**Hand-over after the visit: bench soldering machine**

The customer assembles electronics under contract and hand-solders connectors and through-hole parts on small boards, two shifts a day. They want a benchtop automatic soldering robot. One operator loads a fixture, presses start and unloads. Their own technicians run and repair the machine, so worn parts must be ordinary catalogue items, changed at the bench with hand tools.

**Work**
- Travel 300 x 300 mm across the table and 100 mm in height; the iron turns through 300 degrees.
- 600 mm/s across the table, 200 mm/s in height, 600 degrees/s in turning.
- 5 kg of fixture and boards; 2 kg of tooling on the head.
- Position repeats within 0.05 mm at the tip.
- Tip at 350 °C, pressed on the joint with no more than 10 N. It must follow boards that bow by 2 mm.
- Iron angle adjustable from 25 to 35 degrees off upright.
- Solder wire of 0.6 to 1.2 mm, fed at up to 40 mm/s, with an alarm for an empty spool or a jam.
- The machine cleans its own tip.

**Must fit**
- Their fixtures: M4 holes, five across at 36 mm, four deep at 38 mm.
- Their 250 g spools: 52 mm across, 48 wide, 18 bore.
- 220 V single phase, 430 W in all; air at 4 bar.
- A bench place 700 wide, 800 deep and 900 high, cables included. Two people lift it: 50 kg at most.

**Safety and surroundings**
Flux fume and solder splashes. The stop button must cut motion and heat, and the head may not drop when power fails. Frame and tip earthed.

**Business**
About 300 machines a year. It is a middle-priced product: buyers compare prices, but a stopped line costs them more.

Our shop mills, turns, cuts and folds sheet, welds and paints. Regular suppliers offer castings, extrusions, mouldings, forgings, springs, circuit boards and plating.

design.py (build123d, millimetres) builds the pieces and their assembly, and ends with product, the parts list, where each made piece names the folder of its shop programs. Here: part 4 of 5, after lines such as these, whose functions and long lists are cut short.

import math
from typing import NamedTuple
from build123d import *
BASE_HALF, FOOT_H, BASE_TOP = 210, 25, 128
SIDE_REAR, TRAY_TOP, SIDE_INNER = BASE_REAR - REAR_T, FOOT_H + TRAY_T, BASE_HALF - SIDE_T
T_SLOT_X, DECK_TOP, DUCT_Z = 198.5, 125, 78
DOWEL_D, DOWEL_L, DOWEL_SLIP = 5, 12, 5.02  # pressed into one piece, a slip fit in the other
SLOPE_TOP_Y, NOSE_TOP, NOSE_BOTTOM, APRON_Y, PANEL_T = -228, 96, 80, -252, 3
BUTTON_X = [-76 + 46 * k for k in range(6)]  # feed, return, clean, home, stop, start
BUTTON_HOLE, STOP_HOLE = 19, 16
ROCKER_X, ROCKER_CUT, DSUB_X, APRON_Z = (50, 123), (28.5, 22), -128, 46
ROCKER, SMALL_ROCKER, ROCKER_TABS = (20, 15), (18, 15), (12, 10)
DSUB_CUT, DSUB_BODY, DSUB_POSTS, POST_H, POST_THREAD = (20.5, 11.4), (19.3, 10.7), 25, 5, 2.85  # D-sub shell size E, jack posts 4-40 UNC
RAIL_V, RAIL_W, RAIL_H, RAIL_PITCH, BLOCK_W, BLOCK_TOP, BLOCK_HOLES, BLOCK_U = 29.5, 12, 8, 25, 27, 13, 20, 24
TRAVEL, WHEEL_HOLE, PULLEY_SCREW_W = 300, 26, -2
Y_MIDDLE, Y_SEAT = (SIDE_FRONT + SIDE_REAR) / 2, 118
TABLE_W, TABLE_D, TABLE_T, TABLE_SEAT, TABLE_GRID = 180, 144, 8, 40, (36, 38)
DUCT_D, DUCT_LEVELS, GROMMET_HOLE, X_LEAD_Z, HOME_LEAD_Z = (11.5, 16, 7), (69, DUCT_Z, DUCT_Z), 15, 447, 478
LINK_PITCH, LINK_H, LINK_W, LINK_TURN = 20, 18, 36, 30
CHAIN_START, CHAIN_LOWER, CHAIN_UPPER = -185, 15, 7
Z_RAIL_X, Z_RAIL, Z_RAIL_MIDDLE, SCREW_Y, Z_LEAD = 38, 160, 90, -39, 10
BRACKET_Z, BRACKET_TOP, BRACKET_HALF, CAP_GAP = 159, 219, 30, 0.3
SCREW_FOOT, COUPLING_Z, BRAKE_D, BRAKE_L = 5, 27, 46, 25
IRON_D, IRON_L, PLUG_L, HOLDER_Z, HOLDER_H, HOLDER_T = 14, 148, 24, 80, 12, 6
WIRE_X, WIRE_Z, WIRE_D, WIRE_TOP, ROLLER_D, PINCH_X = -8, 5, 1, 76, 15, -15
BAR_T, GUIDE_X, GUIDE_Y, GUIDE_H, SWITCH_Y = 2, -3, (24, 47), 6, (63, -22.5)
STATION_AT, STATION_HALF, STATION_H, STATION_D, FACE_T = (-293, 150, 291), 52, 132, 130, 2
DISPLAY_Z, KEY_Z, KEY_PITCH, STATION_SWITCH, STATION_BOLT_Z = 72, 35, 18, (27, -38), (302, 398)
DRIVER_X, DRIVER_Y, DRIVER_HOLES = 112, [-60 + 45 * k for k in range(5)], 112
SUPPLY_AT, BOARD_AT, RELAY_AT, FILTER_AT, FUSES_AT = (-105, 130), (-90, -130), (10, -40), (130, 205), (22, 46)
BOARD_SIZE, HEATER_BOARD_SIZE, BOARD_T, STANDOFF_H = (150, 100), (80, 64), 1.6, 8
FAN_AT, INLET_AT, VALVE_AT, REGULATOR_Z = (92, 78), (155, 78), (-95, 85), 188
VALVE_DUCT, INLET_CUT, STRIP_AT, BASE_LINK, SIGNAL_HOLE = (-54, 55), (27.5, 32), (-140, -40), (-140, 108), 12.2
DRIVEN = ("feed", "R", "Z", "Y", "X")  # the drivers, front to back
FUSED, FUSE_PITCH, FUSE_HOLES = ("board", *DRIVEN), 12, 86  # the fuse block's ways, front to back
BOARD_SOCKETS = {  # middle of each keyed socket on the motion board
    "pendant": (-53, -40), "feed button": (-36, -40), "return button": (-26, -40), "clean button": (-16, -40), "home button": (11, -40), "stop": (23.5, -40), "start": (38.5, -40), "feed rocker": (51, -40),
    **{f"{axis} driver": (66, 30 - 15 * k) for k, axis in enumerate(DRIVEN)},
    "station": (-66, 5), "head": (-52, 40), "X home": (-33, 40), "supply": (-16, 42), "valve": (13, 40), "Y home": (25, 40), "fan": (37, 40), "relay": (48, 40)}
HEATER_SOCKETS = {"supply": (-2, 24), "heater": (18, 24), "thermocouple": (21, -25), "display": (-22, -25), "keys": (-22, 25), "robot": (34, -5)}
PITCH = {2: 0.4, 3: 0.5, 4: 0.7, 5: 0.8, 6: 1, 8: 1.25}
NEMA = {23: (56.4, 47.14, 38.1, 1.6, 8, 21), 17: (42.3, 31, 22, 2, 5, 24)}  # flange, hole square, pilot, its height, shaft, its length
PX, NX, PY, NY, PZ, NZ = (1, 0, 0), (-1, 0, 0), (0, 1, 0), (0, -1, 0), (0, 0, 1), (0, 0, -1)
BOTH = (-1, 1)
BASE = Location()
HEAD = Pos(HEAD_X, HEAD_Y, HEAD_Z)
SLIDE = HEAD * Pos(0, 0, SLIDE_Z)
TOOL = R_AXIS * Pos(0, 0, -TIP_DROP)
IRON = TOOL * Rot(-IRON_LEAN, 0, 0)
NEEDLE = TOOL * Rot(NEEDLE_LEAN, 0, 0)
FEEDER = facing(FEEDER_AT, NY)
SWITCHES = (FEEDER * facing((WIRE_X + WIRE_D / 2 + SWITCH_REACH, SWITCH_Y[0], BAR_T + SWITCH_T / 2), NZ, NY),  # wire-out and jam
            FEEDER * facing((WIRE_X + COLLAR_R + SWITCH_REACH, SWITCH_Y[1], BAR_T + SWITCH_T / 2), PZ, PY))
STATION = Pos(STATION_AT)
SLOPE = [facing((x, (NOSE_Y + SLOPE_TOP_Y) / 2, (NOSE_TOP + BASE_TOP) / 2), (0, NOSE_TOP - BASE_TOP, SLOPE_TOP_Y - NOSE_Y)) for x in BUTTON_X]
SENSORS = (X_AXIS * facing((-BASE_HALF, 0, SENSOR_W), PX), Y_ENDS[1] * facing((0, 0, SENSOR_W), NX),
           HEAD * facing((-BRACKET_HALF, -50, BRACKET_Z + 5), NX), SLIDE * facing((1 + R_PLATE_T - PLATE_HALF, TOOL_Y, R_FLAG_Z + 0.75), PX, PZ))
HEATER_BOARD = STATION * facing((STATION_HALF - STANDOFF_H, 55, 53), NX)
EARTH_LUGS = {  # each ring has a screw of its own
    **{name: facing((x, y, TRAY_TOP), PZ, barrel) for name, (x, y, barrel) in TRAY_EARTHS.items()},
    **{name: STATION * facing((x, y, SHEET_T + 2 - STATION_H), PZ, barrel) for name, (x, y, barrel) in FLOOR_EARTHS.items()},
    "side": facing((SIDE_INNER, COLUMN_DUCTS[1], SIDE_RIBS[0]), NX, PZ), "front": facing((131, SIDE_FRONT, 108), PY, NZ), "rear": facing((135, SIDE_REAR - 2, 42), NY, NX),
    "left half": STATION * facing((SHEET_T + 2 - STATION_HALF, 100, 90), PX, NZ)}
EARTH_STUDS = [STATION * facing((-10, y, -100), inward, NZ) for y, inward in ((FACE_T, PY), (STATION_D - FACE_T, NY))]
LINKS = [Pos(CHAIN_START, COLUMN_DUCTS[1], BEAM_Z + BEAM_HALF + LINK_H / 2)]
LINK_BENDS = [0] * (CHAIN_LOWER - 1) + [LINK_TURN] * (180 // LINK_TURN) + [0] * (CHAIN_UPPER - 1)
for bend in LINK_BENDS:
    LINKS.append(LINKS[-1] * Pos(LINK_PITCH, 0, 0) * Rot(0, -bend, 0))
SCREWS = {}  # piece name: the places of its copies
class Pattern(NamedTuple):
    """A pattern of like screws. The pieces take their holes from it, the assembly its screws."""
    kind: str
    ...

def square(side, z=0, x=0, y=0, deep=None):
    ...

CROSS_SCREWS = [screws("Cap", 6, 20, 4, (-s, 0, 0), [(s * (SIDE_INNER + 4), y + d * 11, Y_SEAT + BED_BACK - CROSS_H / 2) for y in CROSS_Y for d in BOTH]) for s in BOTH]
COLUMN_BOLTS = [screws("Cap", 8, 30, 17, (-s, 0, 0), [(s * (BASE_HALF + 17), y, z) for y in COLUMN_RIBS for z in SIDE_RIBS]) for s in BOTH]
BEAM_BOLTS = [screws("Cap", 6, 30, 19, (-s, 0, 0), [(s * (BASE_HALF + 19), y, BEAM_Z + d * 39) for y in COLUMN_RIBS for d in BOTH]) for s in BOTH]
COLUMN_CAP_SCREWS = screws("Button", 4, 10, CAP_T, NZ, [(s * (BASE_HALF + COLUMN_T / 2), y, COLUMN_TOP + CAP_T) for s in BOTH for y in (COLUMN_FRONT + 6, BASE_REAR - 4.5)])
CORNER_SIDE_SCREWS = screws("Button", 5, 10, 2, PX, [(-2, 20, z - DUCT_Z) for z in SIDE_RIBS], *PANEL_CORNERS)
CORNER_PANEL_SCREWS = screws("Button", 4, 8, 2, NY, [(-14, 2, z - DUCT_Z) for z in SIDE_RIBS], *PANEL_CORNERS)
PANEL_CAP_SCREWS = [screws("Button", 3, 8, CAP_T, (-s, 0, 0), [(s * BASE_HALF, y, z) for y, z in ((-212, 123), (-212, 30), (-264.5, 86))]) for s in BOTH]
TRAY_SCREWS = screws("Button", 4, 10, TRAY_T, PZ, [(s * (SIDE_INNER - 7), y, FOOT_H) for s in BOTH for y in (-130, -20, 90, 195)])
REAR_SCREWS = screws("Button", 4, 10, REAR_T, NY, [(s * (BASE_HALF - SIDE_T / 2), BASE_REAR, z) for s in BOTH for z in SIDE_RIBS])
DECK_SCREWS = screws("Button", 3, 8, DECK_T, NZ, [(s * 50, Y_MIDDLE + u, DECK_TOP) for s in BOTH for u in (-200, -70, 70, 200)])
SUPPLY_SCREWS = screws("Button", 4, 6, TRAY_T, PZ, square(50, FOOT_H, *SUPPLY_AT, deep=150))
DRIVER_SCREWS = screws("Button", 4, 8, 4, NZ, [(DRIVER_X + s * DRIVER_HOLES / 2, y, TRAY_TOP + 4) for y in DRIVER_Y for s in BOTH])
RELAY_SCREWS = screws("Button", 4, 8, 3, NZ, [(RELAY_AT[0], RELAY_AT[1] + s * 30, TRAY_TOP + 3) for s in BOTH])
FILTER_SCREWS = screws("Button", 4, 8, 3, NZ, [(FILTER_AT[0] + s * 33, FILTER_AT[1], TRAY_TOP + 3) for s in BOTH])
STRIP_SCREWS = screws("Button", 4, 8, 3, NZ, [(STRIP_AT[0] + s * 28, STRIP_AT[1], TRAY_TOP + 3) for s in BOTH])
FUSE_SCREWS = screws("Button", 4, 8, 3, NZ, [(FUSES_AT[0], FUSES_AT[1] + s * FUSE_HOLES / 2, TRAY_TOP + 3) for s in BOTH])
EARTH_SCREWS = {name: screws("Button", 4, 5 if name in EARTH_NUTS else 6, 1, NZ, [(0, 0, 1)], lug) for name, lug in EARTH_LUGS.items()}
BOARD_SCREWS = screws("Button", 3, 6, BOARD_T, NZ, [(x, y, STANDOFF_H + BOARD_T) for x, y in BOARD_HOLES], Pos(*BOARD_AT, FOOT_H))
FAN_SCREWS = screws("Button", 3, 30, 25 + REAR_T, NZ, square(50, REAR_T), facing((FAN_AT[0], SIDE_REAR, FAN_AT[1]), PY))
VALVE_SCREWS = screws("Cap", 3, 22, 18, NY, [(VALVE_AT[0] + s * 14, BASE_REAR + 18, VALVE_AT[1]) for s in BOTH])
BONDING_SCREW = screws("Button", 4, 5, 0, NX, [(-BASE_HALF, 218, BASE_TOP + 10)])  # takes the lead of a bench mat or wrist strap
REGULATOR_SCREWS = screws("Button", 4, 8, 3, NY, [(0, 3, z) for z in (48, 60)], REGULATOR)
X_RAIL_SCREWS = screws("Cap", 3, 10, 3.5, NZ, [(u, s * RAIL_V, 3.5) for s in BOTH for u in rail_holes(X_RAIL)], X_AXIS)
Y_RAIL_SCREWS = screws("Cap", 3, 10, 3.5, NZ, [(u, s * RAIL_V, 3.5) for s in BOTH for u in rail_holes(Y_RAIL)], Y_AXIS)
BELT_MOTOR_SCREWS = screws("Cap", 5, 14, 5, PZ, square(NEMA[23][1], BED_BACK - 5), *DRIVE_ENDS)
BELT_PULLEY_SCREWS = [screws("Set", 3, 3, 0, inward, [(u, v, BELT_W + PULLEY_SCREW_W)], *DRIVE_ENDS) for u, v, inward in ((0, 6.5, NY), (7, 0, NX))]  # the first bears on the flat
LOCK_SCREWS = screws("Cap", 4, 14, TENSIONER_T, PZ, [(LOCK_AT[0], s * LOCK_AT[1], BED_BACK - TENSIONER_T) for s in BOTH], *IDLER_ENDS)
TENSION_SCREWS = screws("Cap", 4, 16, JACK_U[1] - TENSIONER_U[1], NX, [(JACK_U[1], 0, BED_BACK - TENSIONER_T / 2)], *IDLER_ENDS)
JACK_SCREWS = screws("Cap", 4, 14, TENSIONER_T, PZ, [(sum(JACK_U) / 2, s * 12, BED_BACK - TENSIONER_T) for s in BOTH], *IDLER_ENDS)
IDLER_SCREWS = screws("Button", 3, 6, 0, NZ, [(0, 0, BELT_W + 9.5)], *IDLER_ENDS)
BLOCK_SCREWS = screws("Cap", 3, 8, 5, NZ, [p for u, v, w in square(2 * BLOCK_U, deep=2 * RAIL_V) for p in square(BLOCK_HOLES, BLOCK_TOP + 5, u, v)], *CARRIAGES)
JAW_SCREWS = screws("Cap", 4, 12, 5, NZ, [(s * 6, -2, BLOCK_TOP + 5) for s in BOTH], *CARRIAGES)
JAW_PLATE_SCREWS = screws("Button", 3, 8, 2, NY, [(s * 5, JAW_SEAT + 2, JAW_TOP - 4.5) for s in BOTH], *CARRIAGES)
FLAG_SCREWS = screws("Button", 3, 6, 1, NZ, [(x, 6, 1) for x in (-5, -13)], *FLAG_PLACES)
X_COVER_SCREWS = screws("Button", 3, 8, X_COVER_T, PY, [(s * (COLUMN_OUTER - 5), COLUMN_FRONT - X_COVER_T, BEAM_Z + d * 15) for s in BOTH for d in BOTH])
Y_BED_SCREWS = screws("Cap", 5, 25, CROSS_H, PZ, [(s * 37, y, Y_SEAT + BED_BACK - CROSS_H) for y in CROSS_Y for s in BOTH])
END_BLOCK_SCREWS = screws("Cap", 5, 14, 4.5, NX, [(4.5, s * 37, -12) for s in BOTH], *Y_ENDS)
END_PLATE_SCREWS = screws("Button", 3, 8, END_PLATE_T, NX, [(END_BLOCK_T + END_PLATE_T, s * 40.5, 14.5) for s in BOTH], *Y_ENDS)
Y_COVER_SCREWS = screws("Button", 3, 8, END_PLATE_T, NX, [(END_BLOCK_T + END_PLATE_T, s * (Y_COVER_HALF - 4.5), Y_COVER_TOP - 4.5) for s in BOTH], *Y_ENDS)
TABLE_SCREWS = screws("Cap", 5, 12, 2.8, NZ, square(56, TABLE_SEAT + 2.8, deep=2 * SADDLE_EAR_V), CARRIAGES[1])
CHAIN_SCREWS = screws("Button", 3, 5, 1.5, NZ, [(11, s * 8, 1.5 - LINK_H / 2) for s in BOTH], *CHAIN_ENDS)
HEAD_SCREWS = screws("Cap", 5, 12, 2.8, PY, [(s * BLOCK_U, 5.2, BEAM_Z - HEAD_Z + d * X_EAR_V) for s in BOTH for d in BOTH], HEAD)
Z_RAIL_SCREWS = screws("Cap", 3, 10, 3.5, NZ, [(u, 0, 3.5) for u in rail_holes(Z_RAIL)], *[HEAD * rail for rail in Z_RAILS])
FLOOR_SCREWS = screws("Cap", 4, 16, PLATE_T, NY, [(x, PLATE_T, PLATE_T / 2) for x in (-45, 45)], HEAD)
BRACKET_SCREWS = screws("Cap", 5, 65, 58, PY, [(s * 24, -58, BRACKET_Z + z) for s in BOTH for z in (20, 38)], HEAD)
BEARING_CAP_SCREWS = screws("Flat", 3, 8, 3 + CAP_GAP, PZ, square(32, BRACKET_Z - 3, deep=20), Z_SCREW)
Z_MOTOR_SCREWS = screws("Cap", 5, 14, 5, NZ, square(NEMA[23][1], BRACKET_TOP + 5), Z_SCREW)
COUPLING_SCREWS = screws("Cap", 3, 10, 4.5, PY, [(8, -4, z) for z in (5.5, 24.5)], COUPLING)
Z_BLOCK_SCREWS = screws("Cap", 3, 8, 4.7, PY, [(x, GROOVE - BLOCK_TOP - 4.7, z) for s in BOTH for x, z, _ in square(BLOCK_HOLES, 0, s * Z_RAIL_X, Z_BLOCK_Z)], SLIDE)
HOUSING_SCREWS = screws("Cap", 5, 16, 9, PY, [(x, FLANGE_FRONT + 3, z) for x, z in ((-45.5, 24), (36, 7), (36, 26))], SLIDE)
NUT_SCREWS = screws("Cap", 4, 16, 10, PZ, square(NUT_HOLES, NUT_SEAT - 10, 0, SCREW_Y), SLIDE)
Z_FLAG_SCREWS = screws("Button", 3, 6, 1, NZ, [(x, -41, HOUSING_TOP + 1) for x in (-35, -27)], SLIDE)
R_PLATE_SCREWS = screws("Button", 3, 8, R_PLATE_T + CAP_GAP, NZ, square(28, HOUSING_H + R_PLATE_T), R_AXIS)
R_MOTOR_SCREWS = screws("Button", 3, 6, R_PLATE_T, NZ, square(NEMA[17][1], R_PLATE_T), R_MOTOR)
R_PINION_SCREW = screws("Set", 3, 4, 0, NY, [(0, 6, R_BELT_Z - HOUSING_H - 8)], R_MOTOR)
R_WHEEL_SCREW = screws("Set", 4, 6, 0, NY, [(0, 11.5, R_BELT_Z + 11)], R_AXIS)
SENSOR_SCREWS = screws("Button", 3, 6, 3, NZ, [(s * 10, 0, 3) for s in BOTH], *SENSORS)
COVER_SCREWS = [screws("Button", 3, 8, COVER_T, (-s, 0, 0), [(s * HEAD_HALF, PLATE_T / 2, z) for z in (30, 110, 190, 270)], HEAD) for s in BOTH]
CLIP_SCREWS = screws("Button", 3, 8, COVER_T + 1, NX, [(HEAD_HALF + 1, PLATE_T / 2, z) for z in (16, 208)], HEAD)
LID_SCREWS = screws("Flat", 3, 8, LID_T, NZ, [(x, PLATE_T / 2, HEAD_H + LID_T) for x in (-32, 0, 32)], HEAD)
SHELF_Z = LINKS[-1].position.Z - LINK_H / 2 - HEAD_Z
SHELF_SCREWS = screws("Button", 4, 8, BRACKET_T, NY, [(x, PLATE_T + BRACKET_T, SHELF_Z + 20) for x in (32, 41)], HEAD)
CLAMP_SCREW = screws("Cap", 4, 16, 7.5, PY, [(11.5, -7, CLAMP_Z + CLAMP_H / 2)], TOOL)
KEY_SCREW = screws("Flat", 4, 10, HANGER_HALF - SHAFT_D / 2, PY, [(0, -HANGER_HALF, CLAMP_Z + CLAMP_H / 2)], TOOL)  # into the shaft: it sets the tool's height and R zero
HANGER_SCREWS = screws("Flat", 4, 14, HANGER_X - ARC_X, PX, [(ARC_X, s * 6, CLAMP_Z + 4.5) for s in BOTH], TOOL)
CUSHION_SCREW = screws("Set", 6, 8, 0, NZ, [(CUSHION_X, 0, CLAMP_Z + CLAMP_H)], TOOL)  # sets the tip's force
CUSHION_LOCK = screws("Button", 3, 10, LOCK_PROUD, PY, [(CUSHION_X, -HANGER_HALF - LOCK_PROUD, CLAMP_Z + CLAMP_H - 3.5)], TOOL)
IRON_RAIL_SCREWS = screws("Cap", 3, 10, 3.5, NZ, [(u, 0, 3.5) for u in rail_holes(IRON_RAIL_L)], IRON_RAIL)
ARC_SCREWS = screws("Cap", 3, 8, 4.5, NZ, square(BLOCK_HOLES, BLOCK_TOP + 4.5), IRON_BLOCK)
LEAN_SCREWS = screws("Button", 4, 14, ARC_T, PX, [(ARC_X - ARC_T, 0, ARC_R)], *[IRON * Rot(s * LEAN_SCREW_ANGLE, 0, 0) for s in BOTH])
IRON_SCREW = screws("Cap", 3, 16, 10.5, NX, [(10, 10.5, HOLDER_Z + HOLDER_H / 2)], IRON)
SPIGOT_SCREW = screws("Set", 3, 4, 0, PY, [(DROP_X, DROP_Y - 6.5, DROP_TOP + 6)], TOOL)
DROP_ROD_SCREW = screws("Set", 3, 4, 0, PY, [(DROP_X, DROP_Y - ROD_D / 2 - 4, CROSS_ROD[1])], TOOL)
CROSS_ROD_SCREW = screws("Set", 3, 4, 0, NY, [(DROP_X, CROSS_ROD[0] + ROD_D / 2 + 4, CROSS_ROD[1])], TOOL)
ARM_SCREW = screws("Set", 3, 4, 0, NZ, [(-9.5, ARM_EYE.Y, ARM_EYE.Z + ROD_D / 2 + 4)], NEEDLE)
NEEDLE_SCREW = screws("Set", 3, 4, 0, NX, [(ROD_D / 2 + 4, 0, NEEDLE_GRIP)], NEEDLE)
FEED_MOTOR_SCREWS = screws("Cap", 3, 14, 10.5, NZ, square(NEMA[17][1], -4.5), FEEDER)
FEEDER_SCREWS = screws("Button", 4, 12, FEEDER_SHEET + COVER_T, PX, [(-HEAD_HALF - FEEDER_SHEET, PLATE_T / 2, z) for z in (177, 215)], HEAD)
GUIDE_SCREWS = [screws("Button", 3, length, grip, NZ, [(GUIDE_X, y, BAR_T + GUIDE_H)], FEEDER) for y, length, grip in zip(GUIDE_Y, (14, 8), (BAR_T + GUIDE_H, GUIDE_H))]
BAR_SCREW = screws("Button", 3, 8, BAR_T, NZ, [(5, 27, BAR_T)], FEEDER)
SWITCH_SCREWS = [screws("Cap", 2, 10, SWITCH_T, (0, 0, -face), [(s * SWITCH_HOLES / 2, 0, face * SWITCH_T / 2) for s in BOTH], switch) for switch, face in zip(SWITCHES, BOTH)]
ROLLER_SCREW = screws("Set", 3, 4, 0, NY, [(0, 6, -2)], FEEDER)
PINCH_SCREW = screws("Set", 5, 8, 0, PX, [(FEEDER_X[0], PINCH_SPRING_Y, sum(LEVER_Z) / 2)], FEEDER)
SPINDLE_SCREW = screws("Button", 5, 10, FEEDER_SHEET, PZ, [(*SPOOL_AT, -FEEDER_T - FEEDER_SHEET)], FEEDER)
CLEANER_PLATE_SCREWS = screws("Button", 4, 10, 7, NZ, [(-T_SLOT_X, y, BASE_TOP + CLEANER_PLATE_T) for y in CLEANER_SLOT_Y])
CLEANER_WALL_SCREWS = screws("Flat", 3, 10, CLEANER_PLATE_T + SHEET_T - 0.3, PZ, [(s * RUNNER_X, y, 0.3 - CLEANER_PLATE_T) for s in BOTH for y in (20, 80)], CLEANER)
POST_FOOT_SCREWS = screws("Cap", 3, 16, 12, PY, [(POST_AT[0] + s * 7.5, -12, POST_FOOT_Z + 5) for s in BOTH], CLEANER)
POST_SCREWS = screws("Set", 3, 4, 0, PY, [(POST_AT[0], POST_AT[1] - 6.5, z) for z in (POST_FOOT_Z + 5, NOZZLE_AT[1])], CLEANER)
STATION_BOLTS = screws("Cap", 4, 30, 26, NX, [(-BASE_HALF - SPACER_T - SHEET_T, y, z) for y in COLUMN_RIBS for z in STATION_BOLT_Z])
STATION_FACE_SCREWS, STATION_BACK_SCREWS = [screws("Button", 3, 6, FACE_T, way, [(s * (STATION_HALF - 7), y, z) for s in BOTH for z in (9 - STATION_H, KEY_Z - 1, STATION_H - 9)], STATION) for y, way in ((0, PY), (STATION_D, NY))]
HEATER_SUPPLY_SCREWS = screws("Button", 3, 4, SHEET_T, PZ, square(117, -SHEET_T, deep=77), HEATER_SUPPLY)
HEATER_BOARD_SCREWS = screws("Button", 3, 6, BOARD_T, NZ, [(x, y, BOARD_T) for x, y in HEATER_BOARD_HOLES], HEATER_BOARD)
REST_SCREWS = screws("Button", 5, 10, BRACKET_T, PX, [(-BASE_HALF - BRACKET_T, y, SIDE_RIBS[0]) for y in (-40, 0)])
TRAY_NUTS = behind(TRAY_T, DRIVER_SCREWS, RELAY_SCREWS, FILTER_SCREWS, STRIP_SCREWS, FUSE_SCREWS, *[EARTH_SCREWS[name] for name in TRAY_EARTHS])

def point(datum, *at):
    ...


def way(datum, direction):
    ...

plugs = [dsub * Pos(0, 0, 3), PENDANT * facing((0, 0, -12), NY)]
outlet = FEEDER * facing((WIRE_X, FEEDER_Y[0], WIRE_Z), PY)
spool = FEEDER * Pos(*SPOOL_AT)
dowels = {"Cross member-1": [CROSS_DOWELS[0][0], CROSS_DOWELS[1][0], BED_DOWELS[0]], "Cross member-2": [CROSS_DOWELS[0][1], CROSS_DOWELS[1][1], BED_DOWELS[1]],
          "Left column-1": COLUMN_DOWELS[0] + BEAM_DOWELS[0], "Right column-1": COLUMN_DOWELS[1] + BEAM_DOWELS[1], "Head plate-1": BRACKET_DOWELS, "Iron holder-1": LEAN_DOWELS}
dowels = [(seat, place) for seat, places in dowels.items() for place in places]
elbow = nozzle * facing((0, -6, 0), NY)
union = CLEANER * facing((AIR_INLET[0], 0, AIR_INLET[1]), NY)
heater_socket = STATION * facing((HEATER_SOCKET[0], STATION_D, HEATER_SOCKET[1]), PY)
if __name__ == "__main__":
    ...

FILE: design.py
    # ------------------------------------------------------------ words for the product's description

    def some(piece, first, last=None):
        """Copies 1 to first, or first to last."""
        return [f"{piece}-{k}" for k in (range(first, last + 1) if last else range(1, first + 1))]

    def copies(*items):
        """Names from screw patterns, lists and names; a piece's bare name is its first copy."""
        flat = [n for item in items for n in (item.names if isinstance(item, Pattern) else [item] if isinstance(item, str) else item)]
        return [n if n[0] == "@" or n.rpartition("-")[2].isdigit() and "-" in n else f"{n}-1" for n in flat]

    def made(material, finish, *names):
        return {name: {"folder": name.lower().replace(" ", "_"), "material": material, "finish": finish} for name in names}

    def bought(name, material, finish, grams, *threads, **more):
        return {"bought": name, "material": material, "finish": finish, "grams": grams, **({"threads": list(threads)} if threads else {}), **more}

    def male(d, start, end, pitch=None, x=0, y=0):
        return {"male": True, "d": d, "pitch": pitch or PITCH[d], "from": [x, y, start], "to": [x, y, end]}

    def female(*sizes, **place):
        return {**male(*sizes, **place), "male": False}

    def side_thread(d, start, end, z, x=0):
        return {"male": False, "d": d, "pitch": PITCH[d], "from": [x, start, z], "to": [x, end, z]}

    def joint(name, kind, on, moves, datum, axis=PZ, span=None, **more):
        return {"name": name, "type": kind, "on": on, "moves": moves, "at": point(datum), "axis": way(datum, axis), **({"range": list(span)} if span else {}), **more}

    def put(items, side=None, travel=30, datum=BASE, **more):
        return {"put": copies(items), **({"from": way(datum, side), "travel": travel} if side else {}), **more}

    def drive(*patterns):
        """A step for each direction that the screws of these patterns come from."""
        steps = {}
        for k, pattern in enumerate(patterns):
            for place, name in zip(pattern.places, pattern.names):
                steps.setdefault((k, *way(place, PZ)), put([], PZ, pattern.length + 12, place))["put"].append(name)
        return list(steps.values())

    def group(name, *steps):
        return {"group": name, "steps": list(steps)}

    def earth(*names):
        return [step for name in names for step in (put(f"Earth lug-{list(EARTH_LUGS).index(name) + 1}", PZ, 10, EARTH_LUGS[name]), *drive(EARTH_SCREWS[name]))]

    def dowelled(piece):
        """A piece, and the dowels that are pressed into it."""
        return [put(piece), *[put(f"Dowel-{k + 1}", PZ, DOWEL_L, place) for k, (seat, place) in enumerate(dowels) if [seat] == copies(piece)]]

    def earth_stud(k):
        return [put(piece, PZ, 10, EARTH_STUDS[k - 1]) for piece in (f"Earth stud-{k}", f"Earth lug-{len(EARTH_LUGS) + k}", f"Earth nut-{k}")]

    def lip_nuts(half):
        return [put(small_nuts[half][:3], PY, 10), put(small_nuts[half][3:], NY, 10)]

    def rings(bearing, k=1):
        return [f"{bearing} inner-{k}", f"{bearing} outer-{k}"]

    def belt_axis(k, letter, datum, bed, plate, rail_screws):
        """The steps that build a belt axis on the bench. The belt goes on slack, is drawn to 35 N, locked, and only then clamped."""
        n, blocks = k + 1, some("Guide block", 4 * k + 1, 4 * k + 4)
        return [
            group(f"{letter} drive", put([f"Motor 57-{n}", f"Rotor 57-{n}"]), put(f"Drive pulley-{n}", PZ, 25, datum), *drive(*[p.part(k) for p in BELT_PULLEY_SCREWS])),
            group(f"{letter} idler", put(f"Tensioner-{n}"), put(f"Idler pin-{n}", PZ, 15, datum), put(rings("Idler bearing", 2 * n - 1), PZ, 25, datum), put(f"Idler-{n}", PZ, 25, datum),
                  put(rings("Idler bearing", 2 * n), PZ, 15, datum), *drive(IDLER_SCREWS.part(k))),
            group(f"{letter} carrier", put(plate), put(f"Home flag-{n}", NZ, 15, datum), *drive(FLAG_SCREWS.part(k))),
            group(f"{letter} axis", put(bed), put(some(f"{letter} rail", 2), PZ, 30, datum), *drive(rail_screws), put(blocks[:2], PX, 340, datum), put(blocks[2:], PX, 300, datum),
                  put(f"@{letter} drive", NZ, 70, datum), *drive(BELT_MOTOR_SCREWS.part(k)), put(f"Jack block-{n}", NZ, 20, datum), *drive(JACK_SCREWS.part(k)), put(f"@{letter} idler", NZ, 40, datum),
                  put(f"{letter} belt", in_place="wound"), *drive(TENSION_SCREWS.part(k), LOCK_SCREWS.part(k)),  # the endless belt is looped over both wheels
                  put(f"Belt jaw-{n}", PZ, 40, datum), put(f"Jaw plate-{n}", path=[way(datum, (0, 3, 0)), way(datum, (0, 0, 40))]), *drive(JAW_PLATE_SCREWS.part(k)),
                  put(f"@{letter} carrier", PZ, 40, datum), *drive(BLOCK_SCREWS.part(k), JAW_SCREWS.part(k)))]

    rolling = range(CHAIN_LOWER - 4, len(LINKS) - 1)  # the links before these never leave the beam

    def carrier(k):
        return f"link {k}" if k in rolling else "frame" if k < rolling[0] else "head"

    def run_x(start, end, **others):
        count = abs(end - start) // LINK_PITCH
        for share in [(n + 1) / count for n in range(count)]:
            move = {name: a + (b - a) * share for name, (a, b) in {"X": (start, end), **others}.items()}
            first = CHAIN_LOWER + move["X"] / (2 * LINK_PITCH)
            for k in set(rolling) - {CHAIN_LOWER + 2, CHAIN_LOWER + 3}:
                move[f"link {k}"] = LINK_TURN * max(0, min(k + 1, first + 180 / LINK_TURN) - max(k, first)) - LINK_BENDS[k - 1]
            yield {"move": move, "seconds": 0.15, "steady": True}

    # ------------------------------------------------------------ cables and tubes

    def laid(d, *corners, body="frame", datum=BASE):
        """Straight runs between corners, which are rounded to a little over three diameters."""
        p, stations = [Vector(c) for c in corners], []
        headings = [(b - a).normalized() for a, b in zip(p, p[1:])]
        for corner, before, after in zip(p, headings[:1] + headings, headings + headings[-1:]):
            lead = 3.2 * d * math.tan(math.radians(before.get_angle(after)) / 2)
            stations += [(corner - before * lead, before), (corner + after * lead, after)] if lead > 0.5 else [(corner, after)]
        return [[body, point(datum, *place), way(datum, heading)] for place, heading in stations]

    def hanging(start, *places, end):
        """A free curve between two stations, through places (body, x, y, z)."""
        p = [Vector(start[1]), *[Vector(place[1:]) for place in places], Vector(end[1])]
        return [start, *[[place[0], list(place[1:]), way(BASE, ((c - b).normalized() + (b - a).normalized()).normalized())] for place, a, b, c in zip(places, p, p[1:], p[2:])], end]

    def station(body, datum, z, heading=PZ):
        return [body, point(datum, 0, 0, z), way(datum, heading)]

    def in_chain(y):
        return [[carrier(k), point(link, LINK_PITCH / 2, y, 0), way(link, PX)] for k, link in enumerate(LINKS)]

    def cable(d, colour, *runs):
        return {"d": d, "finish": f"{colour} plastic", "through": [stop for run in runs for stop in run]}

    def lead(d, colour, *corners, **where):
        return cable(d, colour, laid(d, *corners, **where))

    def to_board(socket, z, aside=0):
        x, y, _ = Vector(BOARD_AT) + Vector(BOARD_SOCKETS[socket]) + Vector(aside, 0)
        return (x, y, z), (x, y, FOOT_H + STANDOFF_H + BOARD_T + 1)

    def to_heater_board(socket, x):
        return [point(STATION.inverse() * HEATER_BOARD, *HEATER_SOCKETS[socket], z) for z in (STATION_HALF - STANDOFF_H - x, BOARD_T + 1)]

    def to_driver(axis, x, z, terminal=124, lane=22):
        """Through the gap behind the driver, and down on to its terminals."""
        y = DRIVER_Y[DRIVEN.index(axis)]
        return (x, y + lane, z), (terminal - 29, y + lane, z), (terminal - 29, y + lane, 118), (terminal, y + 6, 118), (terminal, y + 6, 102)

    def to_fuse(name, side, z):
        """Down on to a way's feed tab (side -1) or load tab (side 1)."""
        x, y = FUSES_AT[0] + 13 * side, FUSES_AT[1] + (FUSED.index(name) - (len(FUSED) - 1) / 2) * FUSE_PITCH
        return (x, y, z), (x, y, TRAY_TOP + 22)

    def to_lug(name, datum=BASE):
        return [point(datum.inverse() * EARTH_LUGS[name], x, 0, 2.5) for x in (26, 16)]

    def to_rocker(k, pole, end):
        """Straight on to a tab, through the opening in the panel's rear wall."""
        return [(ROCKER_X[k] + pole * ROCKER_TABS[0] / 2, APRON_Y + y, APRON_Z + end * ROCKER_TABS[1] / 2) for y in (52, 26)]

    base_wiring = [
        lead(2.5, "brown", (162, 247, 81), (162, 222, 81), (148, 198, 81), (148, 198, 63)),  # live: fused inlet to filter
        lead(2.5, "blue", (148, 247, 81), (148, 212, 81), (148, 212, 63)),  # neutral
        lead(2.5, "green", (155, 247, 85), (155, 233, 87), (76, 233, 87), *to_lug("inlet")),  # earth: the inlet's screw carries nothing else
        lead(2.5, "green", (-84, 24.5, 43), (-84, 8, 43), (-70, 8, 29.5), *to_lug("supply")),
        lead(2.5, "green", *to_lug("side")[::-1], (176, 200, 78), (176, 165, 55), *to_lug("to side")),
        lead(2.5, "green", *to_lug("front")[::-1], (166, -176, 50), *to_lug("to front")),
        lead(2.5, "green", *to_lug("rear")[::-1], *to_lug("to rear")),
        *[lead(2.5, colour, (112, 205 + 7 * s, 63), (112, 205 + 7 * s, 105), (180 + 2 * s, 205 + 7 * s, 105), (180 + 2 * s, -140, 105), *to_rocker(1, s, 1))
          for colour, s in (("brown", -1), ("blue", 1))],  # filter to power rocker
        *[lead(2.5, colour, (-71 + 4 * s, 24.5, 41), (-71 + 4 * s, -20, 41), (-10 + 2 * s, -80, 36), (-10 + 2 * s, -115 + 2 * s, 36), (80, -150 + 3 * s, 36), *to_rocker(1, s, -1))
          for colour, s in (("brown", -1), ("blue", 1))],  # power rocker to supply
        lead(5, "red", (-100, 24.5, 41), (-100, 7, 41), (-100, 7, 82), *to_fuse("board", -1, 82)),  # supply to the board's fuse
        lead(3, "red", *to_fuse("board", 1, 60)[::-1], (35, -8, 57), (-100, -8, 57), *to_board("supply", 57)),
        lead(5, "red", (-118, 24.5, 41), (-118, 7, 41), (-118, 7, 88), (3, -24, 88), (3, -24, 71)),  # supply to relay
        lead(5, "red", (17, -24, 71), (17, -24, 88), (17, 20, 88), *to_fuse("R", -1, 88)),  # relay to the drivers' fuses
        *[lead(3, "red", *to_fuse(axis, 1, z)[::-1], *to_driver(axis, x, z, 150, 20 if axis == "X" else 26.2)) for axis, x, z in zip(DRIVEN, (35, 35, 50, 35, 35), (82, 86, 62, 70, 66))],
        lead(3, "black", (3, -56, 71), (3, -56, 82), (-20, -56, 82), (-42, -72, 66), *to_board("relay", 66)),
        *[lead(3, "grey", (70, y + 6, 97.5), (58.5, y + 6, 97.5), (58.5, y + 6, 70 - 4 * k), (58.5, -100 - 15 * k, 70 - 4 * k), *to_board(f"{axis} driver", 70 - 4 * k))
          for k, (axis, y) in enumerate(zip(DRIVEN, DRIVER_Y))],
        *[lead(3, "black", point(place, 0, 0, -36 if socket == "stop" else -30), point(place, 0, 0, -50), (x, -196, z), *to_board(socket, z))
          for place, x, z, socket in zip(SLOPE, BUTTON_X, (62, 66, 70, 74, 78, 82), ("feed button", "return button", "clean button", "home button", "stop", "start"))],
        *[lead(1.4, "black", *to_rocker(0, -1, end)[::-1], *to_board("feed rocker", 54 + 2 * end, -1.25 * end)) for end in BOTH],  # each to its own pin
        lead(4, "grey", (DSUB_X, -244, APRON_Z), (DSUB_X, -200, APRON_Z), *to_board("pendant", 62)),
        lead(3, "grey", (BASE_LINK[0], 258, BASE_LINK[1]), (BASE_LINK[0], 242, BASE_LINK[1]), (-166, 205, 70), (-166, -90, 70), *to_board("station", 70)),
        lead(2.5, "black", (62, 256, 60), (36, 256, 60), (36, 180, 66), (-20, 100, 66), (-53, -60, 62), *to_board("fan", 62)),
        lead(3, "black", (-54, 283, 74), (-54, 283, 55), (-54, 255, 55), (-54, 242, 68), (-77, -60, 68), *to_board("valve", 68)),
        lead(2, "black", (0, 254, 120.5), (0, 254, 110), (0, 264, 100), (0, 264, 64), (-40, 262, 64), (-65, -60, 64), *to_board("Y home", 64)),
        lead(2, "black", (-203, 188, 491.3), (-203, 188, HOME_LEAD_Z), (-226, 188, HOME_LEAD_Z), (-226, 188, DUCT_LEVELS[0]), (-178, 188, DUCT_LEVELS[0]), (-170, 188, 61), (-123, 150, 61), *to_board("X home", 61)),
        lead(4.5, "black", (0, 193.5, 42), *to_driver("Y", 0, 42)),
        lead(4.5, "black", (-180, 271, 465.8), (-180, 271, X_LEAD_Z), (-200, 257, X_LEAD_Z), (-229, 257, X_LEAD_Z), (-229, 257, DUCT_Z), (45, 257, DUCT_Z), (45, 222, DUCT_Z), (80, 195, 112), (124, 165, 118),
             (124, 126, 118), (124, 126, 102)),  # X motor
        *[lead(4.5, "black", (x, -34, 47), (x, -34, 76), *to_driver(axis, -20, 76)) for axis, x in zip(DRIVEN, (-121, -131, -142))],
        lead(4, "grey", (-156, -46, 47), (-156, -46, 64), *to_board("head", 64)),
    ]
    head_wiring = [
        cable(8, "black", laid(8, (-150, -30, 38), (-150, -10, 38), (-150, 20, 68), (-150, 223, 68), (-186, 223, 75.5), (-227.5, 223, 75.5), (-227.5, 223, 534)),  # harness
              [["frame", [-202, 222, 559.5], PX]], in_chain(-5),
              laid(8, (0, 61, SHELF_Z + LINK_H / 2), (-41, 61, SHELF_Z + LINK_H / 2), (-41, 61, 250), (-41, 32, 250), body="head", datum=HEAD)),
        lead(4, "black", (-41, -4, 254), (-41, -12, 254), (-47, -39, 270), (-32.2, -39, 270), body="head", datum=HEAD),  # Z motor and brake
        lead(3, "black", (-45, -4, 282), (-45, -16, 282), (-47, -16, 251), (-47, -4, 251), body="head", datum=HEAD),  # the feeder's socket
        lead(2, "black", (-36, -4, 248), (-36, -16, 248), (-32, -16, 185), (-31.5, -29, 177), (-31.5, -29, 164), (-31.5, -37, 164), body="head", datum=HEAD),  # Z home sensor
        cable(3.5, "black", hanging(["head", point(HEAD, -41, -4, 245), NY], ("head", -91, 90, 686), ("head", -66, 62, 704), ("head", -28, 60, 690), ("slide", -10, 62, 600), ("slide", -10, 88, 565),
                                    end=["slide", point(SLIDE, 37, -49, 30), NZ]), laid(3.5, (37, -49, 20), (37, -49, 1), (30, -61.9, 1), body="slide", datum=SLIDE)),  # R motor
        cable(2, "black", hanging(["head", point(HEAD, -46, -4, 247), NY], ("head", -98, 85, 684), ("head", -76, 52, 686), ("head", -52, 50, 666), ("slide", -92, 60, 600),
                                  end=["slide", point(SENSORS[3], 13, 0, 1.5), NZ])),  # R home sensor
        lead(3.5, "black", (-80.8, -8, 193), (-66, -8, 193), (-66, 48, 193), (-66, 48, 260), (-42, 48, 281), (-42, 32, 281), body="head", datum=HEAD),  # feed motor
        *[lead(1.4, colour, *[point(FEEDER.inverse() * switch, tab, y, 0) for y in (-6.5, -13)], (bow + tab / 6, (middle + 10) / 2, 4), (29 + tab / 6, gate, 2), (31 + tab / 6, gate, -30),
               (46 + tab / 6, gate, -104), (46 + tab / 6, 70, -104), (64 + tab / 6, 91, -104), (64 + tab / 6, 91, -89), body="head", datum=FEEDER)
          for switch, middle, bow, gate in zip(SWITCHES, SWITCH_Y, (37, 32), (10, 8)) for colour, tab in (("red", -8), ("blue", 0.8))],  # wire-out and jam switches
    ]
    station_wiring = [lead(*run, datum=STATION) for run in (
        (2.5, "brown", (22, 107, -99), (22, 60, -99), (32, 60, -44), (32, 26, -44)),
        (2.5, "blue", (8, 107, -99), (8, 60, -99), (22, 60, -44), (22, 26, -44)),
        (2.5, "green", (15, 107, -95), (15, 76, -95), *to_lug("station inlet", STATION)),
        (2.5, "green", (15, 118, -67), (15, 100, -67), (35, 76, -80), *to_lug("tip", STATION)),  # the tip's earth, from the GX16
        (2.5, "green", (-36.5, 58, 42.5), (-36.5, 58, 62), (-10, 58, 62), (-10, 58, -70), (15, 9, -100), *to_lug("station supply", STATION)),
        (2.5, "green", (-10, 5.5, -114), (-10, 5.5, -126), *to_lug("to face", STATION)),
        (2.5, "green", (-10, 124.5, -114), (-10, 124.5, -126), *to_lug("to back", STATION)),
        (2.5, "green", (-46, 100, 76), (-46, 100, 56), (-41, 60, 56), (-41, 60, 42.5)),
        (2.5, "brown", (32, 26, -32), (32, 50, -32), (-10, 50, -32), (-10, 50, 62), (-36.5, 50, 62), (-36.5, 50, 42.5)),
        (2.5, "blue", (22, 26, -32), (22, 42, -32), (-10, 42, -32), (-10, 42, 62), (-36.5, 42, 62), (-36.5, 42, 42.5)),
        (4, "red", (-36.5, 90, 42.5), (-36.5, 90, 62), (0, 80, 62), *to_heater_board("supply", 10)),
        (4, "red", (12, 118, -62), (12, 90, -62), *to_heater_board("heater", 18)),
        (2, "white", (19, 118, -62), (19, 100, -62), *to_heater_board("thermocouple", 26)),
        (3, "grey", (15, 118, -30), (15, 104, -30), *to_heater_board("robot", 4)),
        (3, "grey", (0, 14, DISPLAY_Z), *to_heater_board("display", 0)),
        *[(2, "grey", (k * KEY_PITCH, 14, KEY_Z), *to_heater_board("keys", k * KEY_PITCH)) for k in (-1, 0, 1)])]
    pendant_loops = [(-140, -317, 38), (-173, -328, 13), (-205, -343, 3), (-242, -351, 3), (-280, -339, 3), (-310, -306, 3), (-329, -263, 3), (-339, -205, 3), (-335, -150, 3), (-311, -113, 3),
                     (-265, -98, 3), (-222, -120, 3), (-207, -165, 3), (-224, -202, 3), (-274, -222, 3), (-314, -208, 3), (-329, -170, 5), (-308, -122, 9), (-250, -88, 9), (-180, -108, 3),
                     (-158, -165, 3), (-185, -200, 3), (-217, -230, 3), (-244, -273, 3), (-279, -291, 3), (-311, -286, 8), (-331, -258, 9), (-318, -230, 10), (-290, -228, 10), (-268, -238, 13)]
    outside = [
        cable(5, "black",  # heater, thermocouple and the tip's earth: from the controller, through the chain, to the plug on the handpiece
              hanging(station("frame", heater_socket, 24), ("frame", -254, 324, 229), ("frame", -205, 310, 226), ("frame", -166, 292, 235), ("frame", -149, 290, 271), ("frame", -155, 285, 339),
                      ("frame", -182, 280, 401), ("frame", -218, 280, 455), ("frame", -222, 286, 533), ("frame", -215, 257, 558), end=["frame", [-190, 229, 554], PX]),
              in_chain(6), laid(5, (0, 72, SHELF_Z + LINK_H / 2), (-20, 72, SHELF_Z + LINK_H / 2), (-20, 72, 231), (58.6, 25, 231), (58.6, -4, 231), (58.6, -4, 214), body="head", datum=HEAD),
              hanging(["head", point(HEAD, 58.6, -4, 10), NZ], ("head", 21, 122, 402), ("slide", 13, 112, 358), ("slide", -8, 162, 328), ("slide", -42, 212, 340), ("shaft", -67, 194, 371), end=station("iron", IRON, IRON_L + PLUG_L, NZ))),
        lead(4, "black", (-278, 304, 261), (-278, 318, 261), (-232, 318, 245), (-226, 318, 183), (-165, 318, 108), (-140, 312, 108), (-140, 294, 108)),  # ready and heater enable
        cable(6, "#f08010", hanging(station("frame", plugs[0], 38), *[("frame", *p) for p in pendant_loops], end=station("frame", plugs[1], 38, NZ))),
        cable(4, "white", hanging(station("outlet", outlet, -12, NZ), ("head", -162, 92, 520), ("head", -161, 85, 447), ("head", -181, 60, 376), ("slide", -210, 26, 318), ("slide", -196, 5, 291),
                                  ("slide", -150, -8, 299), ("slide", -99, -18, 308), end=station("iron", NEEDLE, 92, NZ)), [station("iron", NEEDLE, 79, NZ)]),  # PTFE feed tube
        cable(WIRE_D, "silver", hanging(["head", point(spool, -17, -17, WIRE_Z), way(spool, (0.7, -0.7, 0))], ("head", *point(FEEDER, WIRE_X - 0.5, WIRE_TOP + 4, WIRE_Z)),
                                        end=["wire", point(FEEDER, WIRE_X, WIRE_TOP, WIRE_Z), NZ])),  # solder from the spool
        lead(4, "black", (-215, 286, REGULATOR_Z), (-165, 286, REGULATOR_Z), (-165, 286, 36), (VALVE_AT[0], 279, 36), (VALVE_AT[0], 279, 62)),  # air: regulator to valve
        cable(4, "black", hanging(["frame", [VALVE_AT[0], 279, 110], PZ], ("frame", -98, 268, 136), ("frame", -117, 240, 151), ("frame", -131, 200, 162), ("frame", -137, 144, 163.3), ("frame", -154, 98, 160),
                                  end=station("frame", union, -10))),  # valve to cleaner, in PTFE because it passes over the waste
        cable(4, "white", hanging(station("frame", union, 10), ("frame", -162, 4, 141), ("frame", -143, -10, 140), ("frame", -129, 4, 166), ("frame", -137, 16, 190),
                                  end=["frame", point(elbow, 0, -14, 9), PZ])),  # union to nozzle
    ]

    guide_12 = "profile rail and carriage miniature 12, long, 3.72 kN, 36 N m, rail cut to length"
    motor_57, motor_42 = "NEMA stepper motor 23, 56 x 56, D shaft 8, 1.2 N m, 2.8 A", "NEMA stepper motor 17, 42 x 40, D shaft 5, 0.42 N m, 1.7 A"
    brake_motor = "NEMA stepper motor 23, 56 x 56, D shaft 8, 1.2 N m, 2.8 A, with spring-applied brake 0.5 N m, 24 V 7 W"
    button, stop = "vandal-proof button switch 19 mm, momentary, flush, with plug-in socket, 5 A", "latching stop switch 16 mm with 29 mm mushroom and yellow collar, 2 NC, 3 A"
    rocker, small_rocker = "KCD4 rocker switch with lamp, for a 3 mm panel, 2-pole, 16 A, 250 V", "lit rocker switch 21 x 25, cut-out 19.2 x 22, 2-pole, 6 A, 230 V"
    ball_screw, thrust_bearing = "ball screw and nut 12 x 10, thread 154 long, 3.7 kN", "angular contact ball bearing 7000, 10 x 26 x 8"
    shaft_bearing = "angular contact ball bearing 7001, 12 x 28 x 8, matched back to back, light preload"
    pendant, solder = "teach pendant with colour display and keypad, RS422, 24 V 3 W", "spool of cored solder wire 1.0 mm, 250 g"
    small_button, connector = "panel push button 8 mm, momentary, 1 A", "circular connector GX16, 8 pins, socket with plug, 4 A a pin"
    microswitch = "subminiature microswitch with roller lever, light action 0.16 N, 5 A"
    clinch_nuts = {sheet: some("Clinch nut", *span) for sheet, span in (("Station right half", (1, 9)), ("Station left half", (10, 10)), ("Rear panel", (11, 11)), ("Tray", (12, 11 + len(TRAY_NUTS))))}
    small_nuts = {sheet: some("Small clinch nut", *span) for sheet, span in (("Station left half", (1, 6)), ("Station right half", (7, 12)), ("Rear panel", (13, 14)), ("Cleaner left wall", (15, 16)))}
    touch = Y_SEAT + TABLE_SEAT + TABLE_T + 0.1 - TOOL.position.Z  # Z with the tip on the fixture plate
    pendant_parts = copies("Pendant", "Pendant screen", "Pendant loop", some("Menu key", 3), some("Jog key", 8), "Speed key", some("Number key", 12), some("Function key", 6), "Halt key")

    product = {
        "name": "Benchtop automatic soldering robot",
        "yearly": 300,
        "pieces": {
            **made("aluminium 6063-T6", "#dcdcd8 paint", "Left side", "Right side", "Front panel", "Left column", "Right column", "X beam", "X cover"),
            **made("aluminium 6063-T6", "aluminium", "Cross member", "Y bed", "Y cover"),
            **made("aluminium 6061-T6", "aluminium", "X carriage", "Y saddle", "Fixture plate", "Y end block", "Belt jaw", "Tensioner", "Jack block", "Idler", "Head plate", "Head floor", "Z bracket", "Z slide", "R housing",
                   "Shaft clamp", "Hanger", "Arc plate", "Iron holder", "Rod clamp", "Needle arm", "Feeder block", "Pinch lever", "Post foot", "Nozzle block", "Spool washer"),
            **made("aluminium 5052-H32", "aluminium", "Panel cap", "Column cap", "Y end plate", "Cleaner plate", "Station spacer"),
            **made("aluminium 5052-H32", "#262626 paint", "Station face", "Station back"),
            **made("steel DC01", "#a4a8aa paint", "Deck", "Rear panel", "Head cover", "Head lid", "Pendant rest"),
            **made("steel DC01", "#d6d8d0 paint", "Station left half", "Station right half"),
            **made("steel DC01", "#202022 paint", "Cleaner left wall", "Cleaner right wall", "Waste drawer"),
            **made("steel DC01", "zinc steel", "Tray", "Corner bracket", "Jaw plate", "Home flag", "Z flag", "R flag", "Bearing cap", "Chain shelf", "R motor plate", "Drawer runner", "Sensor bar"),
            **made("stainless steel 304", "dark steel", "Feeder bracket"),
            **made("stainless steel 303", "stainless steel", "Wire eye", "Bearing spacer", "Inner spacer", "Pulley spacer", "Cross rod", "Pinch stud", "Wire guide", "Nozzle post", "Needle holder"),
            "Air nozzle": {**made("brass C360", "brass", "Air nozzle")["Air nozzle"], "threads": [male(5, -4.5, -1.3)]},
            **made("steel C45", "chrome", "Tool shaft"),
            **made("free-cutting steel 11SMnPb30", "nickel", "Spool spindle", "Drop rod"),
            **made("free-cutting steel 11SMnPb30", "bright steel", "Idler pin"),
            **made("stainless steel 420", "stainless steel", "Feed roller"),
            **made("brass C360", "brass", "Outlet guide"),
            **made("spring steel", "spring steel", "Iron spring", "Pinch spring", "Jam spring", "Spool spring"),
            **made("FR4", "green plastic", "Motion board", "Heater board"),
            **{piece: {"bought": f"{dict(Cap='ISO4762', Button='ISO7380', Flat='ISO10642', Set='ISO4026')[piece.split()[0]]} {piece.split()[2]}", "finish": "stainless steel"} for piece in SCREWS},
            **{f"{name} {ring}": {"bought": f"BEARING {size}"} for name, size in (("Idler bearing", 685), ("Pinch roller", 624)) for ring in ("inner", "outer")},
            "Thrust bearing inner": bought(thrust_bearing, "bearing steel", "ground steel", 7),
            "Thrust bearing outer": bought(thrust_bearing, "bearing steel", "ground steel", 12),
            "Shaft bearing inner": bought(shaft_bearing, "bearing steel", "ground steel", 8),
            "Shaft bearing outer": bought(shaft_bearing, "bearing steel", "ground steel", 13),
            "Dowel": {"bought": f"ISO2338 {DOWEL_D}x{DOWEL_L}"},
            "Head dowel": {"bought": "ISO2338 4x12"},
            "Wire pin": {"bought": "ISO2338 2x8"},
            "Lever pin": {"bought": "ISO2338 4x12"},
            "Shaft cross pin": {"bought": "ISO2338 4x20"},
            "R stop pin": {"bought": "ISO2338 4x14"},
            "Roller clip": {"bought": "DIN6799 3.2", "flexible": True},
            "Shaft nut": {"bought": "ISO4035 M10x1"},
            "Standoff": {"bought": "STANDOFF M3x8"},
            "Clinch nut": {"bought": "CLINCH M4"},
            "Small clinch nut": {"bought": "CLINCH M3"},
            "Fan nut": {"bought": "ISO4032 M3"},
            "Earth nut": {"bought": "ISO4032 M4"},
            "Earth stud": bought("weld stud ISO 13918 PT M4 x 6", "aluminium 5754", "aluminium", 0.2, male(4, 1, 6)),
            "Rubber pad": {"bought": "FOOT 10x3"},
            "Drawer magnet": {"bought": "MAGNET 10x5"},
            "Foot": bought("machine foot 36 x 25 with M8 steel stud", "rubber", "black rubber", 45, male(8, FOOT_H, FOOT_H + 12)),
            **dict.fromkeys(("Station foot", "Z buffer"), bought("self-adhesive rubber foot 11 x 7", "rubber", "black rubber", 0.7)),
            "Small grommet": bought("rubber grommet, 10 mm hole, 6 mm bore", "rubber", "black rubber", 0.4),
            "Buffer": bought("polyurethane rubber buffer 10 x 12, 90 Shore A, with M3 steel stud", "rubber", "black rubber", 2, male(3, -6, 0)),
            "Grommet": bought("rubber grommet, 15 mm hole, 11 mm bore", "rubber", "black rubber", 1),
            "Harness grommet": bought("rubber snap grommet, 16 mm hole, 14 mm bore", "rubber", "black rubber", 0.5),
            "Sensor grommet": bought("rubber snap grommet, 11.5 mm hole, 9.5 mm bore", "rubber", "black rubber", 0.3),
            "Motor grommet": bought("rubber snap grommet, 7 mm hole, 5 mm bore", "rubber", "black rubber", 0.2),
            "Cable clip": bought("nylon P-clip for 5 mm cable", "PA6", "white plastic", 0.5),
            "Slot nut": bought("slot nut M4 for 5 mm slot", "steel", "zinc steel", 2, female(4, -3.2, 0)),
            "Bearing locknut": bought("bearing locknut M10 x 1", "steel", "black steel", 6, female(10, 0, 8, 1)),
            "Spool nut": bought("knurled thumb nut M6, 13 x 10, self-locking", "stainless steel 303", "stainless steel", 6, female(6, 0, 10)),
            "X rail": bought(guide_12, "bearing steel", "ground steel", 265),
            "Y rail": bought(guide_12, "bearing steel", "ground steel", 289),
            "Z rail": bought(guide_12, "bearing steel", "ground steel", 104),

            "Guide block": bought(guide_12, "bearing steel", "ground steel", 54, *[female(3, BLOCK_TOP, BLOCK_TOP - 4, x=x, y=y) for x, y, _ in square(BLOCK_HOLES)]),
            "Iron rail": bought(guide_12, "bearing steel", "ground steel", 36),
            "Motor 57": bought(motor_57, "laminated steel", "black paint", 500),
            "Rotor 57": bought(motor_57, "laminated steel", "ground steel", 200),
            "Brake motor": bought(brake_motor, "laminated steel", "black paint", 690),
            "Brake rotor": bought(brake_motor, "laminated steel", "ground steel", 200),
            "Motor 42": bought(motor_42, "laminated steel", "black paint", 210, *[female(3, 0, -4.5, x=x, y=y) for x, y, _ in square(NEMA[17][1])]),
            "Rotor 42": bought(motor_42, "laminated steel", "ground steel", 70),
            "Drive pulley": bought("timing pulley HTD 3M, 20 teeth, 15 mm belt, bore 8, no hub, two set screws", "aluminium 6061", "aluminium", 10, side_thread(3, 3.5, 8, PULLEY_SCREW_W),
                                   {**female(3, 0, 0), "from": [4, 0, PULLEY_SCREW_W], "to": [8, 0, PULLEY_SCREW_W]}),
            "R motor pulley": bought("motor pulley GT2, 16 teeth, bore 5, one set screw", "aluminium 6061", "aluminium", 4, side_thread(3, 2, 6.5, -8)),
            "R shaft pulley": bought("timing pulley GT2, 64 teeth, 6 mm belt, bore 12", "aluminium 6061", "aluminium", 36, side_thread(4, 5.5, 12, -11)),
            "X belt": bought("timing belt round-tooth 3 mm, 15 wide, endless, 780 long, 260 teeth", "rubber", "black rubber", 29, flexible=True),
            "Y belt": bought("timing belt round-tooth 3 mm, 15 wide, endless, 840 long, 280 teeth", "rubber", "black rubber", 31, flexible=True),
            "R belt": bought("timing belt round-tooth 2 mm, 6 wide, endless, 180 long, 90 teeth", "rubber", "black rubber", 1.4, flexible=True),
            "Ball screw": bought(ball_screw, "bearing steel", "bright steel", 149, male(12, SCREW_FOOT, BRACKET_Z, Z_LEAD), male(10, BRACKET_Z + 15, BRACKET_Z + 26, 1)),
            "Ball nut": bought(ball_screw, "bearing steel", "grey steel", 137, female(12, -30, 10, Z_LEAD)),
            "Coupling": bought("clamping jaw coupling 25 x 30, bores 8 and 8, 5 N m", "aluminium 6061", "aluminium", 32, *[side_thread(3, 0.5, 8, z, 8) for z in (5.5, 24.5)]),
            "Chain end": bought("drag chain 15 x 28, pitch 20, R38", "PA6-GF30", "black plastic", 4),
            "Chain link": bought("drag chain 15 x 28, pitch 20, R38", "PA6-GF30", "black plastic", 5),
            "Home sensor": bought("slotted photoelectric sensor with plug-in lead, 6 mm gap, 24 V 15 mA NPN", "PBT-GF30", "black plastic", 3),
            "Wire switch": bought(microswitch, "PBT-GF30", "black plastic", 2),
            "Switch arm": bought(microswitch, "spring steel", "stainless steel", 0.3),
            "Button": bought(button, "stainless steel 304", "stainless steel", 18, male(BUTTON_HOLE, -18, 0, 1)),
            "Button cap": bought(button, "stainless steel 304", "chrome", 2),
            "Start lens": bought(button, "PC", "#6fe0a8 plastic", 0.5),
            "Button nut": bought("panel nut M19 x 1", "brass", "nickel", 3, female(BUTTON_HOLE, 0, 3, 1)),
            "Stop button": bought(stop, "PA6", "#e8c000 plastic", 14, male(STOP_HOLE, -14, 0, 1)),
            "Stop mushroom": bought(stop, "PA6", "#d81820 plastic", 6),
            "Stop nut": bought("panel nut M16 x 1", "brass", "nickel", 3, female(STOP_HOLE, 0, 4, 1)),
            "Rocker switch": bought(rocker, "PA6 V0", "black plastic", 12),
            "Feed rocker": bought(rocker, "PC V0", "#10904a plastic", 1),
            "Power rocker": bought(rocker, "PC V0", "#d01818 plastic", 1),
            "Station switch": bought(small_rocker, "PA6 V0", "black plastic", 8),
            "Station rocker": bought(small_rocker, "PC V0", "#f03020 plastic", 1),
            "Station key": bought(small_button, "PA6", "#f0e020 plastic", 2, male(8, -14, 0, 0.75)),
            "Key nut": bought("panel nut M8 x 0.75", "brass", "nickel", 1, female(8, 0, 2, 0.75)),
            "Display": bought("backlit LCD panel module 48 x 28, snap-in, I2C, 5 V 0.1 W", "PC", "#e4eef4 plastic", 16),
            "Pendant socket": bought("D-sub socket, 9 pins", "steel", "zinc steel", 7),
            "Jack post": bought("D-sub jack post, 4-40 UNC, with M3 stud", "brass", "nickel", 1, male(3, -5, 0), female(POST_THREAD, 1, POST_H, 0.635)),
            "Pendant plug": bought("moulded D-sub plug, 9 pins, on the pendant's cable", "PVC", "#f08010 plastic", 20, *[male(POST_THREAD, 0, 3, 0.635, x=s * DSUB_POSTS / 2) for s in BOTH]),
            "Mains inlet": bought("fused mains inlet IEC 60320 C14, fuse T5 A, for 1.5 mm sheet", "PA6 V0", "black plastic", 16),
            "Station inlet": bought("fused mains inlet IEC 60320 C14, fuse T4 A, for 2 mm sheet", "PA6 V0", "black plastic", 16),
            "Heater connector": bought(connector, "zinc", "nickel", 28, male(16, -12, 0, 1)),
            "Head connector": bought("circular connector M16, 24 pins, socket with plug, 3 A", "zinc", "nickel", 30, male(16, -12, 0, 1)),
            "Harness terminal": bought("plug-in terminal block, 2 x 12 poles, 3.5 mm, 8 A, with flanges", "PA6 V0", "green plastic", 28),
            "Connector nut": bought("panel nut M16 x 1, thin", "brass", "nickel", 2, female(16, 0, 3, 1)),
            "Signal connector": bought("circular connector GX12, 7 pins, socket with plug, 3 A", "zinc", "nickel", 15, male(12, -12, 0, 1)),
            "Signal nut": bought("panel nut M12 x 1, thin", "brass", "nickel", 2, female(12, 0, 3, 1)),
            "Fuse block": bought("blade fuse block, 6 ways, 32 V 30 A, with one fuse of 3 A and five of 4 A", "PA6 V0", "black plastic", 70),
            "Power supply": bought("enclosed power supply 24 V 350 W, 14.6 A, 215 x 115 x 30", "aluminium", "aluminium", 760, *[female(4, 0, 5, x=x, y=y) for x, y, _ in square(150, deep=50)]),
            "Heater supply": bought("enclosed power supply 24 V 150 W, 6.5 A, 159 x 97 x 30", "aluminium", "aluminium", 480, *[female(3, 0, 5, x=x, y=y) for x, y, _ in square(117, deep=77)]),
            "Stepper driver": bought("microstep driver 20 to 50 V, 4.2 A peak, 118 x 75 x 34", "aluminium", "black paint", 280),
            "Drive relay": bought("flange power relay, 2 NO, 25 A, coil 24 V 2 W", "PBT-GF30 V0", "black plastic", 90),
            "Mains filter": bought("mains line filter 250 V 6 A", "steel", "zinc steel", 120),
            "Earth lug": bought("earth ring terminal M4, 1.5 mm2, with toothed washer", "copper", "tin", 1),
            "Fan": bought("axial fan 60 x 60 x 25, 24 V 2 W, 38 m3/h", "PBT-GF30", "black plastic", 60),
            "Air valve": bought("pneumatic solenoid valve 2/2 with push-in ports, 24 V 3 W, closed at rest", "aluminium", "aluminium", 120),
            "Air regulator": bought("filter regulator with water separator, bracket and 4 mm push-in ports, 0.05 to 0.7 MPa", "aluminium", "grey paint", 130),
            "Needle": bought("stainless feed needle, 14 SWG, 38 long", "stainless steel 304", "stainless steel", 0.5),
            "Needle fitting": bought("push-in connector M5 for 4 mm tube", "brass", "nickel", 5, male(5, -4, 0)),
            "Outlet fitting": bought("push-in connector, female M6, for 4 mm tube", "brass", "brass", 6, female(6, -6, 0)),
            "Air elbow": bought("push-in banjo elbow M5 for 4 mm tube, 10 bar", "brass", "black plastic", 6, male(5, -4, 0)),
            "Air union": bought("push-in bulkhead union for 4 mm tube, 10 bar", "brass", "brass", 12, male(10, -12, 0, 1)),
            "Release collar": bought("release collar of a 4 mm push-in fitting", "acetal (POM)", "#1858e0 plastic", 0.2),  # it comes with its fitting
            "Union nut": bought("panel nut M10 x 1", "brass", "brass", 1, female(10, 0, 3, 1)),
            "Handpiece": bought("robot soldering handpiece for cartridge tips, 24 V 150 W, with thermal fuse", "stainless steel 304", "stainless steel", 84, male(10, 49, 57, 1), male(12, IRON_L, IRON_L + 6, 1)),
            "Iron plug": bought("keyed cable plug M12, 7 pins, 4 A a pin", "zinc", "nickel", 10, female(12, 0, 6, 1)),
            "Tip": bought("soldering cartridge 24 V 150 W, heater and K thermocouple potted in the tip, 300 um iron, chromed shank, tinned point", "copper", "dark steel", 14),
            "Tip sleeve": bought("retaining sleeve M10 x 1 for the soldering cartridge", "stainless steel 304", "stainless steel", 11, female(10, 47, 56, 1)),
            "Eyelet": bought("flanged ceramic wire-guide eyelet, 4 x 9, bore 1.3", "ceramic", "white plastic", 0.4),
            "Spool": bought(solder, "PS", "#12b030 plastic", 20),
            "Solder coil": bought(solder, "tin solder", "tin", 250),
            "Solder wire": bought("cored solder wire 1.0 mm, the length in the feeder", "tin solder", "tin", 0.7),
            "Pendant": bought(pendant, "ABS", "#34363a plastic", 340, *[{**female(POST_THREAD, 0, 0, 0.635), "from": [x, -3, -12], "to": [x, 1, -12]} for x in (-DSUB_POSTS / 2, DSUB_POSTS / 2)]),
            "Pendant screen": bought(pendant, "glass", "#3c4a58 plastic", 6),
            "Pendant loop": bought(pendant, "ABS", "#f07810 plastic", 4),
            **{name: bought(pendant, "ABS", f"{colour} plastic", 0.2) for name, colour in (
                ("Menu key", "white"), ("Number key", "white"), ("Jog key", "#7a5a48"), ("Speed key", "#f08048"), ("Function key", "#28a8e8"), ("Halt key", "#e84050"))},
        },
        "bodies": {
            "frame": copies("Left side"),
            "table": copies("Y saddle", "Fixture plate", some("Guide block", 5, 8), "Belt jaw-2", "Jaw plate-2", "Home flag-2", TABLE_SCREWS, *[p.part(1) for p in (BLOCK_SCREWS, JAW_SCREWS, JAW_PLATE_SCREWS, FLAG_SCREWS)]),
            "head": copies("X carriage", some("Guide block", 4), "Belt jaw", "Jaw plate", "Home flag", *[p.part(0) for p in (BLOCK_SCREWS, JAW_SCREWS, JAW_PLATE_SCREWS, FLAG_SCREWS)],
                           "Head plate", some("Head dowel", 2), "Head floor", "Head cover", "Head lid", some("Cable clip", 2), "Chain shelf", "Chain end-2", some("Z rail", 2), "Z bracket", "Bearing cap",
                           some("Z buffer", 2), some("Rubber pad", 3, 4), some("Dowel", 15, 16), "Wire eye", "Eyelet", "Wire pin", "Signal connector-3", "Signal nut-3",
                           "Head connector", "Connector nut-2", "Brake motor", some("Thrust bearing outer", 2), "Home sensor-3", HEAD_SCREWS, Z_RAIL_SCREWS, FLOOR_SCREWS, BRACKET_SCREWS,
                           BEARING_CAP_SCREWS, Z_MOTOR_SCREWS, SENSOR_SCREWS.part(2, 4), *COVER_SCREWS, CLIP_SCREWS, LID_SCREWS, SHELF_SCREWS, CHAIN_SCREWS.part(1),
                           "Feeder block", "Feeder bracket", "Motor 42-2", "Lever pin", "Pinch spring", "Sensor bar", some("Wire guide", 2), some("Wire switch", 2), "Jam spring", "Spool spindle", "Spool washer",
                           "Spool spring", "Spool nut", FEED_MOTOR_SCREWS, FEEDER_SCREWS, *GUIDE_SCREWS, BAR_SCREW, *SWITCH_SCREWS, PINCH_SCREW, SPINDLE_SCREW),
            "slide": copies("Z slide", "R housing", some("Guide block", 9, 10), "Ball nut", "Z flag", "R motor plate", "Motor 42", "R belt", some("Shaft bearing outer", 2), "Bearing spacer",
                            "R stop pin", "Home sensor-4", Z_BLOCK_SCREWS, HOUSING_SCREWS, NUT_SCREWS, Z_FLAG_SCREWS, R_PLATE_SCREWS, R_MOTOR_SCREWS, SENSOR_SCREWS.part(3, 4)),
            "shaft": copies("Tool shaft", some("Shaft bearing inner", 2), "Inner spacer", "Pulley spacer", "R shaft pulley", "R flag", "Shaft nut", "Shaft cross pin", "Shaft clamp", "Hanger", "Iron rail", "Iron spring",
                            R_WHEEL_SCREW, CLAMP_SCREW, KEY_SCREW, HANGER_SCREWS, CUSHION_SCREW, CUSHION_LOCK, IRON_RAIL_SCREWS),
